We supply fittings for wet benches and chemical cabinets in chip plants. Customers need a union elbow tube fitting for 1 inch lines, which their own fitters can install on site.

1. It joins two equal fluoropolymer tubes at right angles. The tubes are 25.4 ±0.2 mm outside with a 1.6 ±0.1 mm wall.
2. It carries hydrofluoric, sulphuric and hydrochloric acid, hydrogen peroxide and ultra-pure water. Wetted surfaces must not give off metals, and nothing outside may corrode in fumes or splashes.
3. It holds 6 bar at 25 °C, 4 bar at 60 °C and 2 bar at 120 °C, with the tubes held in by the fitting alone.
4. At 40 l/min of water it loses no more than 0.05 bar. The passage has no blind pockets.
5. With both joints tight, it fits in a box of 110 x 110 x 55 mm.
6. It weighs no more than 260 g, because it hangs on its tubes.
7. Fitters have hand tools and hot-air guns, but no torque wrench. They must feel or hear when a joint is tight.
8. Tightening must not twist the tube.
9. A joint that has relaxed after its first hot cycle can be retightened without opening it.
10. A joint can be opened, and the fitting used again with a fresh tube end.
11. We need 10,000 elbows a year.

We are a plastics fittings maker with moulding presses, a clean room, a toolroom, and turning, milling and printing. Outside suppliers can provide metal parts, springs, seals, extrusions and welding.

The designer's answer:

**What pulls on the joint**

I size for 7 bar cold, to have something in hand over the 6 bar asked. If the seal sits on a circle of about 25 mm, the pressure pushes each tube out with 0.7 x π/4 x 25² = 344 N, or 295 N at 6 bar. I take 300 N as the working load. The other load is the clamping force, which must stay above that thrust after the plastic has crept.

The acids and 120 °C settle the wetted material. Polypropylene is too soft at that heat, and PTFE cannot be injection moulded. PFA suits the media and the heat and can be moulded. It is also soft: I take its yield as 14 MPa, its modulus as 550 MPa and its friction as 0.1.

**Holding a slippery tube**

A ferrule squeezed onto the plain tube is the obvious joint. At 6 bar, a seal on the tube's outside gives 304 N of thrust. With friction of 0.1, that needs 3,040 N of radial grip. Over a ferrule 10 mm long this is 3.8 MPa, and the tube wall would see 3.8 x 12.7 / 1.6 = 30 MPa, twice its yield. An insert would support the tube but narrow the passage. Welding cannot be undone.

So I use shape instead of friction. The fitter heats the tube end and widens it on a 28 mm mandrel into a cuff 10 mm long. The cuff goes over a 27.5 mm nose on the body. A ring behind it, with a bore of 25.9 mm, is too small for the cuff to pull through. A 20° lead-in starts at 26 mm, for cuffs that have shrunk back.

**Sealing on the nose**

The flare's shoulder, about 1.45 mm thick after stretching, is pressed between two cones and needs no elastomer. The cone angle matters because the nose is thin there. At 45° from the axis, the inward push on the tip equals the clamping force. At 70° it is F / tan 70°, or 0.36 of it. I take 70°, which still centres the ring.

I estimate 950 N of clamping after the nut has travelled 0.7 mm from first touch. This has to be tested.

**Nut and grip ring**

If the nut pressed directly on the flare, it would rub round on it. A separate grip ring gives the nut another face to slip on. It is ETFE, which is stiffer than PFA. PVDF would be stiffer still, but hot concentrated sulphuric acid can attack it, and this ring holds the tube in. At 950 N its 203 mm² section behind the cone carries 4.7 MPa. Both ends are alike, so it cannot go in backward.

The thread is trapezoidal, 33.5 x 2 mm. Its lead angle is 1.1° against a friction angle of nearly 6°, so the nut stays where it is set. When tight, 11.7 mm of thread is engaged, nearly six turns.

A hook spanner turns the nut by 18 grooves in a 49 mm band. The grooves also core the band: from groove floor to thread it is about 4.6 mm, where solid it would be 7.7 mm and likely to sink. They run out onto the barrel, so acid does not collect in a closed slot. At 3.4 N m a single hook puts about 148 N on one rib. Taken at mid-depth, that gives 148 x 1.5 / (15 x 3.3² / 6), about 8 MPa. Using all the take-up would raise it to about 12 MPa, near yield, so the ribs must be sized again along with the later click.

**Telling the fitter to stop**

A hard stop would give a clear signal, but nothing would be left for retightening. I want a click with travel beyond it. A finger moulded on the body would be of soft PFA, and a worn one would scrap the body. I therefore use a separate ETFE hoop on each flange.

Two opposite lobes stand on the hoop, and the nut has 18 teeth. Because 18 is even, two teeth meet both lobes together, press them in by about 0.8 mm and drop off. The hoop goes oval and springs back. The teeth reach the lobes 0.1 mm before the intended squeeze. A further 0.8 mm, or 144° and seven clicks, remains until the teeth stand on the hoop.

**The corner**

A block body is simple to machine. A 42.5 mm cube, just large enough for the flanges, weighs about 130 g after boring. Two threaded noses add 50 g and two nuts 130 g, which makes 310 g against 260 g allowed. A moulded body with 31 mm legs avoids that weight.

A swept bend with a radius of twice the bore, 44 mm, would put the flange faces 47 mm from the corner and make the fitting about 120 mm long. Straight slides could not form it either. I let two straight bores meet in a ball-shaped corner. The flange faces then stand at 25 mm, which leaves the two flanges about 2 mm apart.

The bore is 22.2 mm at the corner, equal to the tube's. At 40 l/min the water moves at 1.72 m/s. With a loss coefficient of 1.2 that costs 0.018 bar.

At 7 bar the hoop stress is about 1.9 MPa in the legs and 0.7 x 11.6 / 2.17 = 3.7 MPa in the nose's parallel part. The thinner tip is held in by the clamped flare.

**Moulding**

At 10,000 bodies and 20,000 of each other piece, all four kinds are injection moulded. Nothing is bought in.

- The body's mould parts in the plane of the legs. One slide per leg forms the bore and the whole nose, so no seam crosses a seal. The 0.5° draft opens the bore to 23.2 mm at the tips. The gate is on a pad behind the corner and is milled flush.
- The nut's outside draws along its axis, and an unscrewing core forms the thread. Its end wall is 5 mm.
- The grip ring parts at mid-length and has its gate on a small flat.
- The click ring parts at its flat back. Its gate lies midway between lobe and keyway, where the hoop bends least.

**Putting it together**

The pieces are trimmed, washed and dried. A click ring is sprung over each thread until its tabs snap into the groove and its keyways sit on the body's keys. A grip ring goes into each nut, and the nuts are screwed on. On site, the fitter slides nut and then grip ring onto the tube, flares the end, pushes it over the nose and tightens to the first click.

**Check against the brief**

1. Tubes: the largest, 25.6 mm, passes the tightest hole, 25.8 mm at the grip ring's middle, and the legs are square as drawn. Sealing at the limits of the tube's wall is to be tested.
2. Media: PFA and ETFE suit the acids listed. The grip rings are ETFE too, as PVDF would not be safe in hot concentrated sulphuric acid. ETFE is softer than PVDF, so whether the ring keeps its cone at 120 °C is to be tested, as are splashes on the rings and extracted metals.
3. Pressure: not met by a joint with every tolerance loose, as shown below; for the rest to be tested, hot and cold, with pull-out.
4. Flow: 0.018 bar by estimate, to be tested. The corner has no blind pocket. Each nose tip leaves a 0.5 mm step to the tube's bore, where rinsing is to be tested.
5. Box: met, at 97.8 x 97.8 x 49 mm with both nuts at first click, against 110 x 110 x 55 mm.
6. Mass: met, 230 g of the 260 g allowed.
7. Signal: there is a click, but its feel and sound are to be tested. At 3.5 N each, the lobes add only about 0.15 N m to the nut's 3.4 N m; if that is lost on the fitter, the hoop must be made stiffer. Fitters also need a 28 mm flaring mandrel and a hook spanner, and the buyer is still to be asked whether they have them.
8. Twist: to be tested. The ring can slip on either face, and friction decides which. If the tube turns, the nut must bear on the ring at a smaller radius, so that it slips there first.
9. Retightening: 0.8 mm is provided, and less will be left once the click comes later; whether it makes good the creep is to be tested.
10. Reuse: the nut comes fully off and the cuff is worked off the nose. Whether the nose seals as well on a fresh tube end is to be tested. A scratched nose scraps the body.
11. Volume: moulding suits 10,000 a year, but cycle times, cavities and press hours are still to be worked out; tools are not costed.

The click marks a position, not a force. With every tolerance loose I estimate only 360 N at the first click, and such a joint needs some of its take-up early. A loss of 18% brings it down to the 295 N thrust at 6 bar; PFA relaxes by more than that in a hot cycle, and acid could then spray from a joint that has clicked. Before any elbow is released for acid, the first click must come later, by an amount set from measured relaxation and at some cost in take-up, and the nose tip must be thickened to bear the higher load. Using all the take-up on a fresh joint may reach 1,350 N and curl the nose tip inward. The tip is already near yield at the first click. The lobes are a light detent, not a lock. Mould shrinkage also moves the click point, so first shots must be measured and the steel corrected. The later click and the thicker tip are not in the model yet.

design.py (build123d, millimetres) builds the pieces and their assembly, and ends with product, the parts list, where each made piece names the folder of its shop programs. Its other words: bodies: what moves as one, the first standing still; joins: how the copies of a body hold; joints: a tree, each at 0 in the pose drawn; after: joints that move first; stops: copies that meet at the end of a range; plucks: bent aside at the tip; order: each copy with the way it comes from, and how far; show: about six seconds of the product at work; comes_out: pulls right out; yearly: how many are made in a year; spec: the ratings, loads, sizes and flows of such a product; tolerances: datums, sizes and fits that matter, by piece.

FILE: design.py
"""PFA union elbow, flare type, for 1 inch tube (25.4 x 22.2)."""
from math import radians, sin, tan

from build123d import *


CORE_DRAFT, DRAFT = 0.5, 1
CORE_SLOPE, SLOPE = tan(radians(CORE_DRAFT)), tan(radians(DRAFT))
TUBE_D, FLARE_WALL = 25.4, 1.45  # standard inch PFA tube; flaring thins its 1.6 wall to this at the seal
SQUEEZE = 0.7  # the nut's travel from touching the flare to the first click, for about 950 N
TAKE_UP = 0.8  # its further travel for retightening, until the teeth stand on the click ring
CONE_ANGLE = 70  # of the two cones that hold the flare; blunt, so that they do not curl the nose in
CONE_SLOPE = tan(radians(CONE_ANGLE))
THREAD_D, PITCH, THREAD_DEPTH, THREAD_ANGLE = 33.5, 2, 1.2, 30

# Body; lengths on a leg count from the flange's face
SHOULDER = 25  # corner to flange face
LEG_D, CROTCH_R = 31, 1  # slim enough for a mouldable wall at the corner
FLANGE_D, FLANGE_T, FLANGE_EDGE, FLANGE_DRAFT = 42.5, 2.5, 0.4, 2
BORE_D = 22.2  # the tube's bore, at the corner, where it is least
SEAT_D, SEAT_W, SEAT_R, KEY_W, KEY_SPAN = 30, 1.95, 0.3, 3, 38  # groove and two keys for the click ring
THREAD_START, THREAD_END = 2.5, 21.5  # on a solid boss
NOSE_D, NOSE_TIP_D, NOSE_R = 27.5, 23.8, 1  # for a cuff 10 long, hot-flared on a mandrel of 28
LEAD_D, LEAD_ANGLE = 26, 20  # leads in a cuff that has shrunk back
GATE_PAD_D, GATE_PAD_H = 9, 16.5  # low enough not to sink
PANEL_W, PANEL_RUN, PANEL_DEEP, PANEL_DRAFT = 11, 6.5, 3, 20
PANEL_HEIGHTS = (15.6, 15.8)

# Click ring; its angles count from opposite the gate, so that gate and weld line lie where the hoop bends least
CLICK_D, CLICK_T = FLANGE_D, 1.8
CLICK_BORE, CLICK_R = 37, 0.4
TAB_AT, TAB_R, TAB_W = 45, 22.1, 3
CATCH, KEY_PLAY = 0.6, 0.15
LOBE_R, LOBE_RISE = 21.7, TAKE_UP + 0.1  # no tooth reaches a lobe until the squeeze is all but made
LOBE_DEEP, LOBE_RAMP, LOBE_DROP, LOBE_TIP = 2.4, 45, 60, 0.4

# Union nut; its lengths count from the toothed face
NUT_REACH = 47.5  # flange face to nut end, with the nut run right down
BAND_D, BAND_L, BAND_EDGE, BAND_ROOT_R = 49, 19, 1.2, 0.8
BARREL_D, BEVEL_L, BEVEL_ANGLE, BEVEL_EDGE = 42.5, 4, 30, 2
GROOVES, GROOVE_W, GROOVE_L, GROOVE_R = 18, 4, 15, 0.3
TEETH, TOOTH_D, TOOTH_L, TOOTH_CIRCLE, TOOTH_EDGE = 18, 2.4, 3, 43.5, 0.15
END_WALL = 5  # thin enough not to sink
TUBE_HOLE, HOLE_CHAMFER = TUBE_D + 0.8, 0.4  # slides on the 25.4 tube
CHAMBER_D, CHAMBER_R, NUT_THREAD_L = 31.3, 0.5, 24  # room for cuff and grip ring; no shoulder meets the boss
MOUTH_D, MOUTH_L = 35.5, 3  # leads the nut onto the thread
NUT_DOWN = CLICK_T + TOOTH_L
NUT_L = NUT_REACH - NUT_DOWN
CHAMBER_END = NUT_L - END_WALL

# Grip ring
GRIP_D, GRIP_L = CHAMBER_D - 0.7, 10.5
GRIP_BORE, GRIP_CONE_D, GRIP_R, GRIP_EDGE = TUBE_D + 0.5, 27.6, 0.4, 0.2  # slides on the 25.4 tube
GATE_FLAT = 0.3  # keeps the gate's scar off the nut

# With no tube in and the nut run right down, this is left between the two cones; their rounded edges stay 0.2 apart
GRIP_FLOAT = FLARE_WALL / sin(radians(CONE_ANGLE)) - SQUEEZE - TAKE_UP
NOSE_TIP = NUT_REACH - END_WALL - GRIP_L - GRIP_FLOAT + (GRIP_CONE_D - NOSE_TIP_D) / 2 / CONE_SLOPE
LEG_L = SHOULDER + NOSE_TIP

# The legs in the body: z runs out along the leg, x points up
LEGS = [Plane((0, 0, 0), x_dir=(0, 0, 1), z_dir=way) for way in ((1, 0, 0), (0, 1, 0))]
MITRE = Plane((0, 0, 0), z_dir=(1, -1, 0))


def half_elbow(d, length, slope=0):
    """One leg along +X, with its half of the ball corner, up to the mitre."""
    with BuildPart() as half:
        with BuildSketch():
            with BuildLine():
                RadiusArc((0, -d / 2), (-d / 2, 0), d / 2)
                Polyline((-d / 2, 0), (length, 0), (length, -d / 2 - length * slope), (0, -d / 2))
            make_face()
        revolve(axis=Axis.X)
        split(bisect_by=MITRE)
    return half.part


def half_bore():
    return half_elbow(BORE_D, LEG_L, CORE_SLOPE)


def solid_body():
    """The outside of the body."""
    seal_rim = (LEAD_D / 2, NOSE_TIP - (LEAD_D - NOSE_TIP_D) / 2 / CONE_SLOPE)
    nose_rim = (NOSE_D / 2, seal_rim[1] - (NOSE_D - LEAD_D) / 2 / tan(radians(LEAD_ANGLE)))
    nose_root = (NOSE_D / 2 + (nose_rim[1] - THREAD_END) * CORE_SLOPE, THREAD_END)
    seat_back, seat_front = (SEAT_D / 2, 0), (SEAT_D / 2, SEAT_W)
    crest, root = THREAD_D / 2, THREAD_D / 2 - THREAD_DEPTH
    flange_root = (LEG_D / 2, -FLANGE_T)
    flange_back = (FLANGE_D / 2, (FLANGE_D - LEG_D) / 2 * tan(radians(FLANGE_DRAFT)) - FLANGE_T)
    flange_front = (FLANGE_D / 2, (SEAT_D - FLANGE_D) / 2 * SLOPE)
    with BuildPart() as port:
        # Flange, ring groove, thread, and the flare nose for 25.4 x 22.2 tube
        with BuildSketch(Plane.XZ) as outline:
            Polygon((0, -2 * FLANGE_T), (LEG_D / 2, -2 * FLANGE_T), flange_root, flange_back, flange_front, seat_back, seat_front,
                    (crest, SEAT_W), (crest, THREAD_END - THREAD_DEPTH), (root, THREAD_END),
                    nose_root, nose_rim, seal_rim, (NOSE_TIP_D / 2, NOSE_TIP), (0, NOSE_TIP), align=None)
            for corner, radius in ((flange_root, FLANGE_EDGE), (flange_back, FLANGE_EDGE), (seat_back, SEAT_R), (seat_front, SEAT_R),
                                   (nose_root, NOSE_R), (nose_rim, NOSE_R), (seal_rim, NOSE_R)):
                fillet(outline.vertices().sort_by_distance(corner)[0], radius)
        revolve(axis=Axis.Z)
        # Keys, drafted along the mould's pull
        with BuildSketch(Plane.ZY):
            Rectangle(2 * CLICK_T, KEY_W + KEY_SPAN * CORE_SLOPE)
        extrude(amount=KEY_SPAN / 2, both=True, taper=CORE_DRAFT)
    half = half_elbow(LEG_D, SHOULDER - 2 * FLANGE_T)
    with BuildPart() as body:
        add(half)
        mirror(about=MITRE)
        # Flat marking panels on both sides
        for side in (1, -1):
            for leg, height in zip(LEGS, PANEL_HEIGHTS):
                with BuildSketch(Plane((0, 0, side * height), x_dir=leg.z_dir, z_dir=(0, 0, -side))):
                    with Locations((PANEL_RUN / 2, 0)):
                        SlotCenterToCenter(PANEL_RUN, PANEL_W)
                extrude(amount=PANEL_DEEP, taper=-PANEL_DRAFT)
        fillet(body.edges().filter_by(GeomType.ELLIPSE).sort_by(SortBy.LENGTH)[-1], CROTCH_R)
        with Locations(*[leg.offset(SHOULDER) for leg in LEGS]):
            add(port.part)
        # Gate pad
        with BuildSketch(Plane.YZ):
            Circle(GATE_PAD_D / 2)
        extrude(amount=-GATE_PAD_H)
    return body.part


def make_body():
    outside, bore = solid_body(), half_bore()
    with BuildPart() as body:
        add(outside)
        add([bore, bore.mirror(MITRE)], mode=Mode.SUBTRACT)
    return body.part


def nut_room():
    """The inside of the nut: thread, chamber for cuff and grip ring, the ring's seat, tube hole."""
    hole_end, chamber_start, chamber_root = NUT_L - HOLE_CHAMFER, NUT_THREAD_L + PITCH, (CHAMBER_D / 2, CHAMBER_END)
    hole = TUBE_HOLE / 2 + END_WALL * CORE_SLOPE
    with BuildPart() as room:
        with BuildSketch(Plane.XZ) as outline:
            Polygon((0, 0), (MOUTH_D / 2 + MOUTH_L * SLOPE, 0), (MOUTH_D / 2, MOUTH_L - HOLE_CHAMFER), (THREAD_D / 2, MOUTH_L),
                    (THREAD_D / 2, NUT_THREAD_L), (CHAMBER_D / 2 + (CHAMBER_END - chamber_start) * CORE_SLOPE, chamber_start), chamber_root,
                    (GRIP_CONE_D / 2, CHAMBER_END), (hole, CHAMBER_END - (GRIP_CONE_D / 2 - hole) / CONE_SLOPE),
                    (TUBE_HOLE / 2, hole_end), (0, hole_end), align=None)
            fillet(outline.vertices().sort_by_distance(chamber_root)[0], CHAMBER_R)
        revolve(axis=Axis.Z)
    return room.part


def make_union_nut():
    band_top = (BAND_D / 2 - BAND_L * SLOPE, BAND_L)
    bevel_start = (BARREL_D / 2 - (NUT_L - BEVEL_L - BAND_L) * SLOPE, NUT_L - BEVEL_L)
    bevel_end = (bevel_start[0] - BEVEL_L * tan(radians(BEVEL_ANGLE)), NUT_L)
    room = nut_room()
    with BuildPart() as nut:
        with BuildSketch(Plane.XZ) as outline:
            Polygon((0, 0), (BAND_D / 2, 0), band_top, (BARREL_D / 2, BAND_L), bevel_start, bevel_end,
                    (TUBE_HOLE / 2 + HOLE_CHAMFER, NUT_L), (TUBE_HOLE / 2, NUT_L - HOLE_CHAMFER), (0, NUT_L - HOLE_CHAMFER), align=None)
            for corner, radius in ((band_top, BAND_EDGE), ((BARREL_D / 2, BAND_L), BAND_ROOT_R),
                                   (bevel_start, BEVEL_EDGE), (bevel_end, BEVEL_EDGE)):
                fillet(outline.vertices().sort_by_distance(corner)[0], radius)
        revolve(axis=Axis.Z)
        add(room, mode=Mode.SUBTRACT)
        # Grooves for the hook spanner, which run out on the barrel
        with BuildSketch(Plane.XY.offset(BAND_L - GROOVE_L)):
            with PolarLocations(BAND_D / 2 + BAND_L * CORE_SLOPE, GROOVES, 180 / GROOVES):
                RectangleRounded(BAND_D - BARREL_D, GROOVE_W, GROOVE_R)
        extrude(amount=GROOVE_L + BAND_ROOT_R, taper=-CORE_DRAFT, mode=Mode.SUBTRACT)
        # Teeth that work the click ring
        with BuildSketch():
            with PolarLocations(TOOTH_CIRCLE / 2, TEETH):
                Circle(TOOTH_D / 2)
        extrude(amount=-TOOTH_L, taper=DRAFT)
        fillet(nut.edges().group_by(Axis.Z)[0], TOOTH_EDGE)
    return nut.part


def make_grip_ring():
    """Alike at both ends; a cone with rounded edges presses the flare onto the nose's cone."""
    half = GRIP_L / 2
    outer = GRIP_D / 2 - (half - GRIP_EDGE) * CORE_SLOPE
    cone = (GRIP_CONE_D / 2, half), (GRIP_BORE / 2, half - (GRIP_CONE_D - GRIP_BORE) / 2 / CONE_SLOPE)
    with BuildPart() as ring:
        with BuildSketch(Plane.XZ) as outline:
            Polygon((GRIP_BORE / 2 - half * CORE_SLOPE, 0), (GRIP_D / 2, 0), (outer, half - GRIP_EDGE), (outer - GRIP_EDGE, half), *cone, align=None)
            fillet([outline.vertices().sort_by_distance(corner)[0] for corner in cone], GRIP_R)
        revolve(axis=Axis.Z)
        split(bisect_by=Plane((GATE_FLAT - GRIP_D / 2, 0, 0), z_dir=(1, 0, -SLOPE)))
        mirror(about=Plane.XY)
    return ring.part


def make_click_ring():
    """A closed hoop that is itself the spring: two opposite teeth press its lobes in by 0.8, with 3.5 N each, and it goes oval."""
    with BuildSketch() as bore:
        Circle(CLICK_BORE / 2)
        # Two flats with keyways, which slide on the body's keys
        Rectangle(CLICK_D, THREAD_D + 2 * CATCH, rotation=TAB_AT, mode=Mode.INTERSECT)
        Rectangle(KEY_W + 2 * KEY_PLAY, KEY_SPAN + 2 * KEY_PLAY, rotation=TAB_AT)
    with BuildPart() as ring:
        with BuildSketch() as outline:
            Circle(CLICK_D / 2)
            add(bore.sketch, mode=Mode.SUBTRACT)
            # Tabs under the lobes; their inner ends snap behind the thread
            with PolarLocations(TAB_R, 2, TAB_AT):
                Rectangle(TAB_R - THREAD_D / 2 + CATCH, TAB_W, align=(Align.MAX, Align.CENTER))
            fillet(outline.edges().filter_by(GeomType.LINE).vertices(), CLICK_R)
        extrude(amount=CLICK_T)
        # Lobes: tightening, a tooth climbs the ramp and drops off the steep side, which then resists backing off
        with BuildSketch() as lobes:
            with PolarLocations(LOBE_R - LOBE_DEEP, 2, TAB_AT):
                Polygon((0, -LOBE_DEEP / tan(radians(LOBE_DROP))), (LOBE_DEEP, 0), (0, LOBE_DEEP / tan(radians(LOBE_RAMP))), align=None)
            fillet(lobes.vertices(), LOBE_TIP)
        extrude(amount=CLICK_T + LOBE_RISE)
    return ring.part


CENTRE = Pos(0, 0, BAND_D / 2)
PORTS = [CENTRE * leg.offset(SHOULDER).location for leg in LEGS]
FIRST_CLICK = 360 * TAKE_UP / PITCH
BACKED_OFF = (0, FIRST_CLICK)
NUTS = [port * Pos(0, 0, NUT_DOWN + PITCH * off / 360) * Rot(0, 0, off + 360 / TEETH) for port, off in zip(PORTS, BACKED_OFF)]
GRIPS = [place * Pos(0, 0, CHAMBER_END - GRIP_L / 2) for place in NUTS]
CLICKS = [port * Rot(0, 0, 90 - TAB_AT) for port in PORTS]

if __name__ == "__main__":
    nut, grip_ring, click_ring = make_union_nut(), make_grip_ring(), make_click_ring()
    assembly = Compound(children=[
        CENTRE * make_body(),  # Body-1
        *[place * click_ring for place in CLICKS],  # Click ring
        *[place * grip_ring for place in GRIPS],  # Grip ring
        *[place * nut for place in NUTS],  # Union nut
    ])

ENDS = [(n, port, list(leg.z_dir), off) for n, port, leg, off in zip((1, 2), PORTS, LEGS, BACKED_OFF)]
UNSCREW = 360 * (THREAD_END - NUT_DOWN) / PITCH
NOSE_TIPS = [list((port * Pos(0, 0, NOSE_TIP)).position) for port in PORTS]
INLET, OUTLET = [list((port * Pos(0, 0, NOSE_TIP - 2)).position) for port in PORTS]
GRIP_SEAT_R = (GRIP_D + GRIP_CONE_D) / 4
RATED_BAR, END_THRUST, TORQUE = 7, 300, 3.4

product = {
    "name": "PFA union elbow tube fitting, 1 inch flare",
    "yearly": 10000,
    "pieces": {
        "Body": {"folder": "body", "material": "PFA", "finish": "#dfe6ec milky translucent plastic",
                 "threads": [{"male": True, "d": THREAD_D, "pitch": PITCH, "angle": THREAD_ANGLE, "from": list(leg.z_dir * (SHOULDER + THREAD_START)),
                              "to": list(leg.z_dir * (SHOULDER + THREAD_END))} for leg in LEGS]},
        "Union nut": {"folder": "union_nut", "material": "PFA", "finish": "#dfe6ec milky clear plastic",
                      "threads": [{"male": False, "d": THREAD_D, "pitch": PITCH, "angle": THREAD_ANGLE, "from": [0, 0, MOUTH_L], "to": [0, 0, NUT_THREAD_L]}]},
        "Grip ring": {"folder": "grip_ring", "material": "ETFE", "finish": "#3c9bd8 plastic"},
        "Click ring": {"folder": "click_ring", "material": "ETFE", "finish": "#10288c plastic"},
    },
    "bodies": {"elbow": ["Body-1", "Click ring-1", "Click ring-2"],
               "nut 1": ["Union nut-1"], "grip 1": ["Grip ring-1"],
               "nut 2": ["Union nut-2"], "grip 2": ["Grip ring-2"]},
    # Each click ring snaps into its groove, and the keys centre it and keep it from turning
    "joins": [[f"Click ring-{n}", "Body-1", "snap"] for n in (1, 2)],
    # In use a nut bears on the flare alone, and thread friction keeps it set; the click ring signals, and is a light detent
    "joints": [{"name": f"unscrew {n}", "type": "screw", "on": "elbow", "moves": f"nut {n}", "at": list(port.position), "axis": way,
                "pitch": PITCH, "range": [-off, UNSCREW - off], "comes_out": True} for n, port, way, off in ENDS]
    + [{"name": f"slip {n}", "type": "turn-slide", "on": f"nut {n}", "moves": f"grip {n}", "at": list(GRIPS[n - 1].position), "axis": way,
        "range": [-GRIP_FLOAT - PITCH, 0], "after": {f"unscrew {n}": 360 - off}} for n, port, way, off in ENDS],
    "stops": [{"joint": f"unscrew {n}", "at": -off, "between": [f"Union nut-{n}", f"Click ring-{n}"]} for n, port, way, off in ENDS],
    # Each passing pair of teeth plucks the lobes; the hoop is free to slide on the flange and along its keys
    "plucks": [[f"Click ring-{n}", f"Union nut-{n}"] for n in (1, 2)],
    "order": [{"put": ["Body-1"]}] + [step for n, port, way, off in ENDS for step in (
        {"put": [f"Click ring-{n}"], "from": way, "travel": NUT_L},
        {"group": f"nut {n}", "steps": [{"put": [f"Union nut-{n}"]}, {"put": [f"Grip ring-{n}"], "from": [-w for w in way], "travel": NUT_L}]},
        {"put": [f"@nut {n}"], "from": way, "travel": NUT_L})],
    "show": [{"move": {"unscrew 1": 720, "unscrew 2": 1620}, "seconds": 1.5},
             {"move": {"unscrew 1": FIRST_CLICK, "unscrew 2": 0}, "seconds": 1.5},
             {"move": {"unscrew 1": 0, "unscrew 2": -FIRST_CLICK}, "seconds": 3, "steady": True}],
    # The faces that set the squeeze at the first click
    "tolerances": {
        "Body": {"datums": [[SHOULDER + SEAT_W, THREAD_D / 2 - CATCH, 0]],
                 "features": [{"at": list(leg.from_local_coords((NOSE_TIP_D / 2 - 0.1, 0, LEG_L))), "place": 0.1, "ra": 0.25} for leg in LEGS]},
        "Union nut": {"datums": [[TOOTH_CIRCLE / 2, 0, -TOOTH_L]], "features": [{"at": [GRIP_SEAT_R, 0, CHAMBER_END], "place": 0.1}]},
        "Grip ring": {"datums": [[GRIP_SEAT_R, 0, GRIP_L / 2]], "features": [{"at": [GRIP_SEAT_R, 0, -GRIP_L / 2], "place": 0.08}]},
        "Click ring": {"datums": [[CLICK_BORE / 2 + 1, 0, 0]],
                       "features": [{"at": list(Vector(LOBE_R - 1, 0, CLICK_T + LOBE_RISE).rotate(Axis.Z, TAB_AT)), "place": 0.07}]},
    },
    "spec": {"size": [SHOULDER + NUT_REACH + BAND_D / 2, None, BAND_D], "grams": 230,
             "mates": [["Body-1", "flare nose for 1 inch PFA tubing", tip, list(leg.z_dir)] for tip, leg in zip(NOSE_TIPS, LEGS)],
             "wetted": ["Body-1"], "meets": ["HF", "H2SO4", "HCl", "H2O2", "ultra-pure water"],
             "bar": RATED_BAR, "range_c": [0, 150], "celsius": [0, 150], "watts": 0,
             "bar_at_c": {25: RATED_BAR, 60: 5, 100: 3.5, 150: 2}, "lasting_c": 140, "service": "retighten cold after the first hot cycle",
             "flows": [{"of": "acid", "bar": RATED_BAR, "in": INLET, "out": OUTLET, "bore": BORE_D}],
             # In use, end thrust and torque act through the tube and the grip ring
             "loads": [{"in": "Body-1", "bar": RATED_BAR},
                       *[{"on": f"Union nut-{n}", "newtons": END_THRUST, "way": way} for n, port, way, off in ENDS],
                       *[{"joint": f"unscrew {n}", "newton_metres": TORQUE} for n in (1, 2)]]},
}
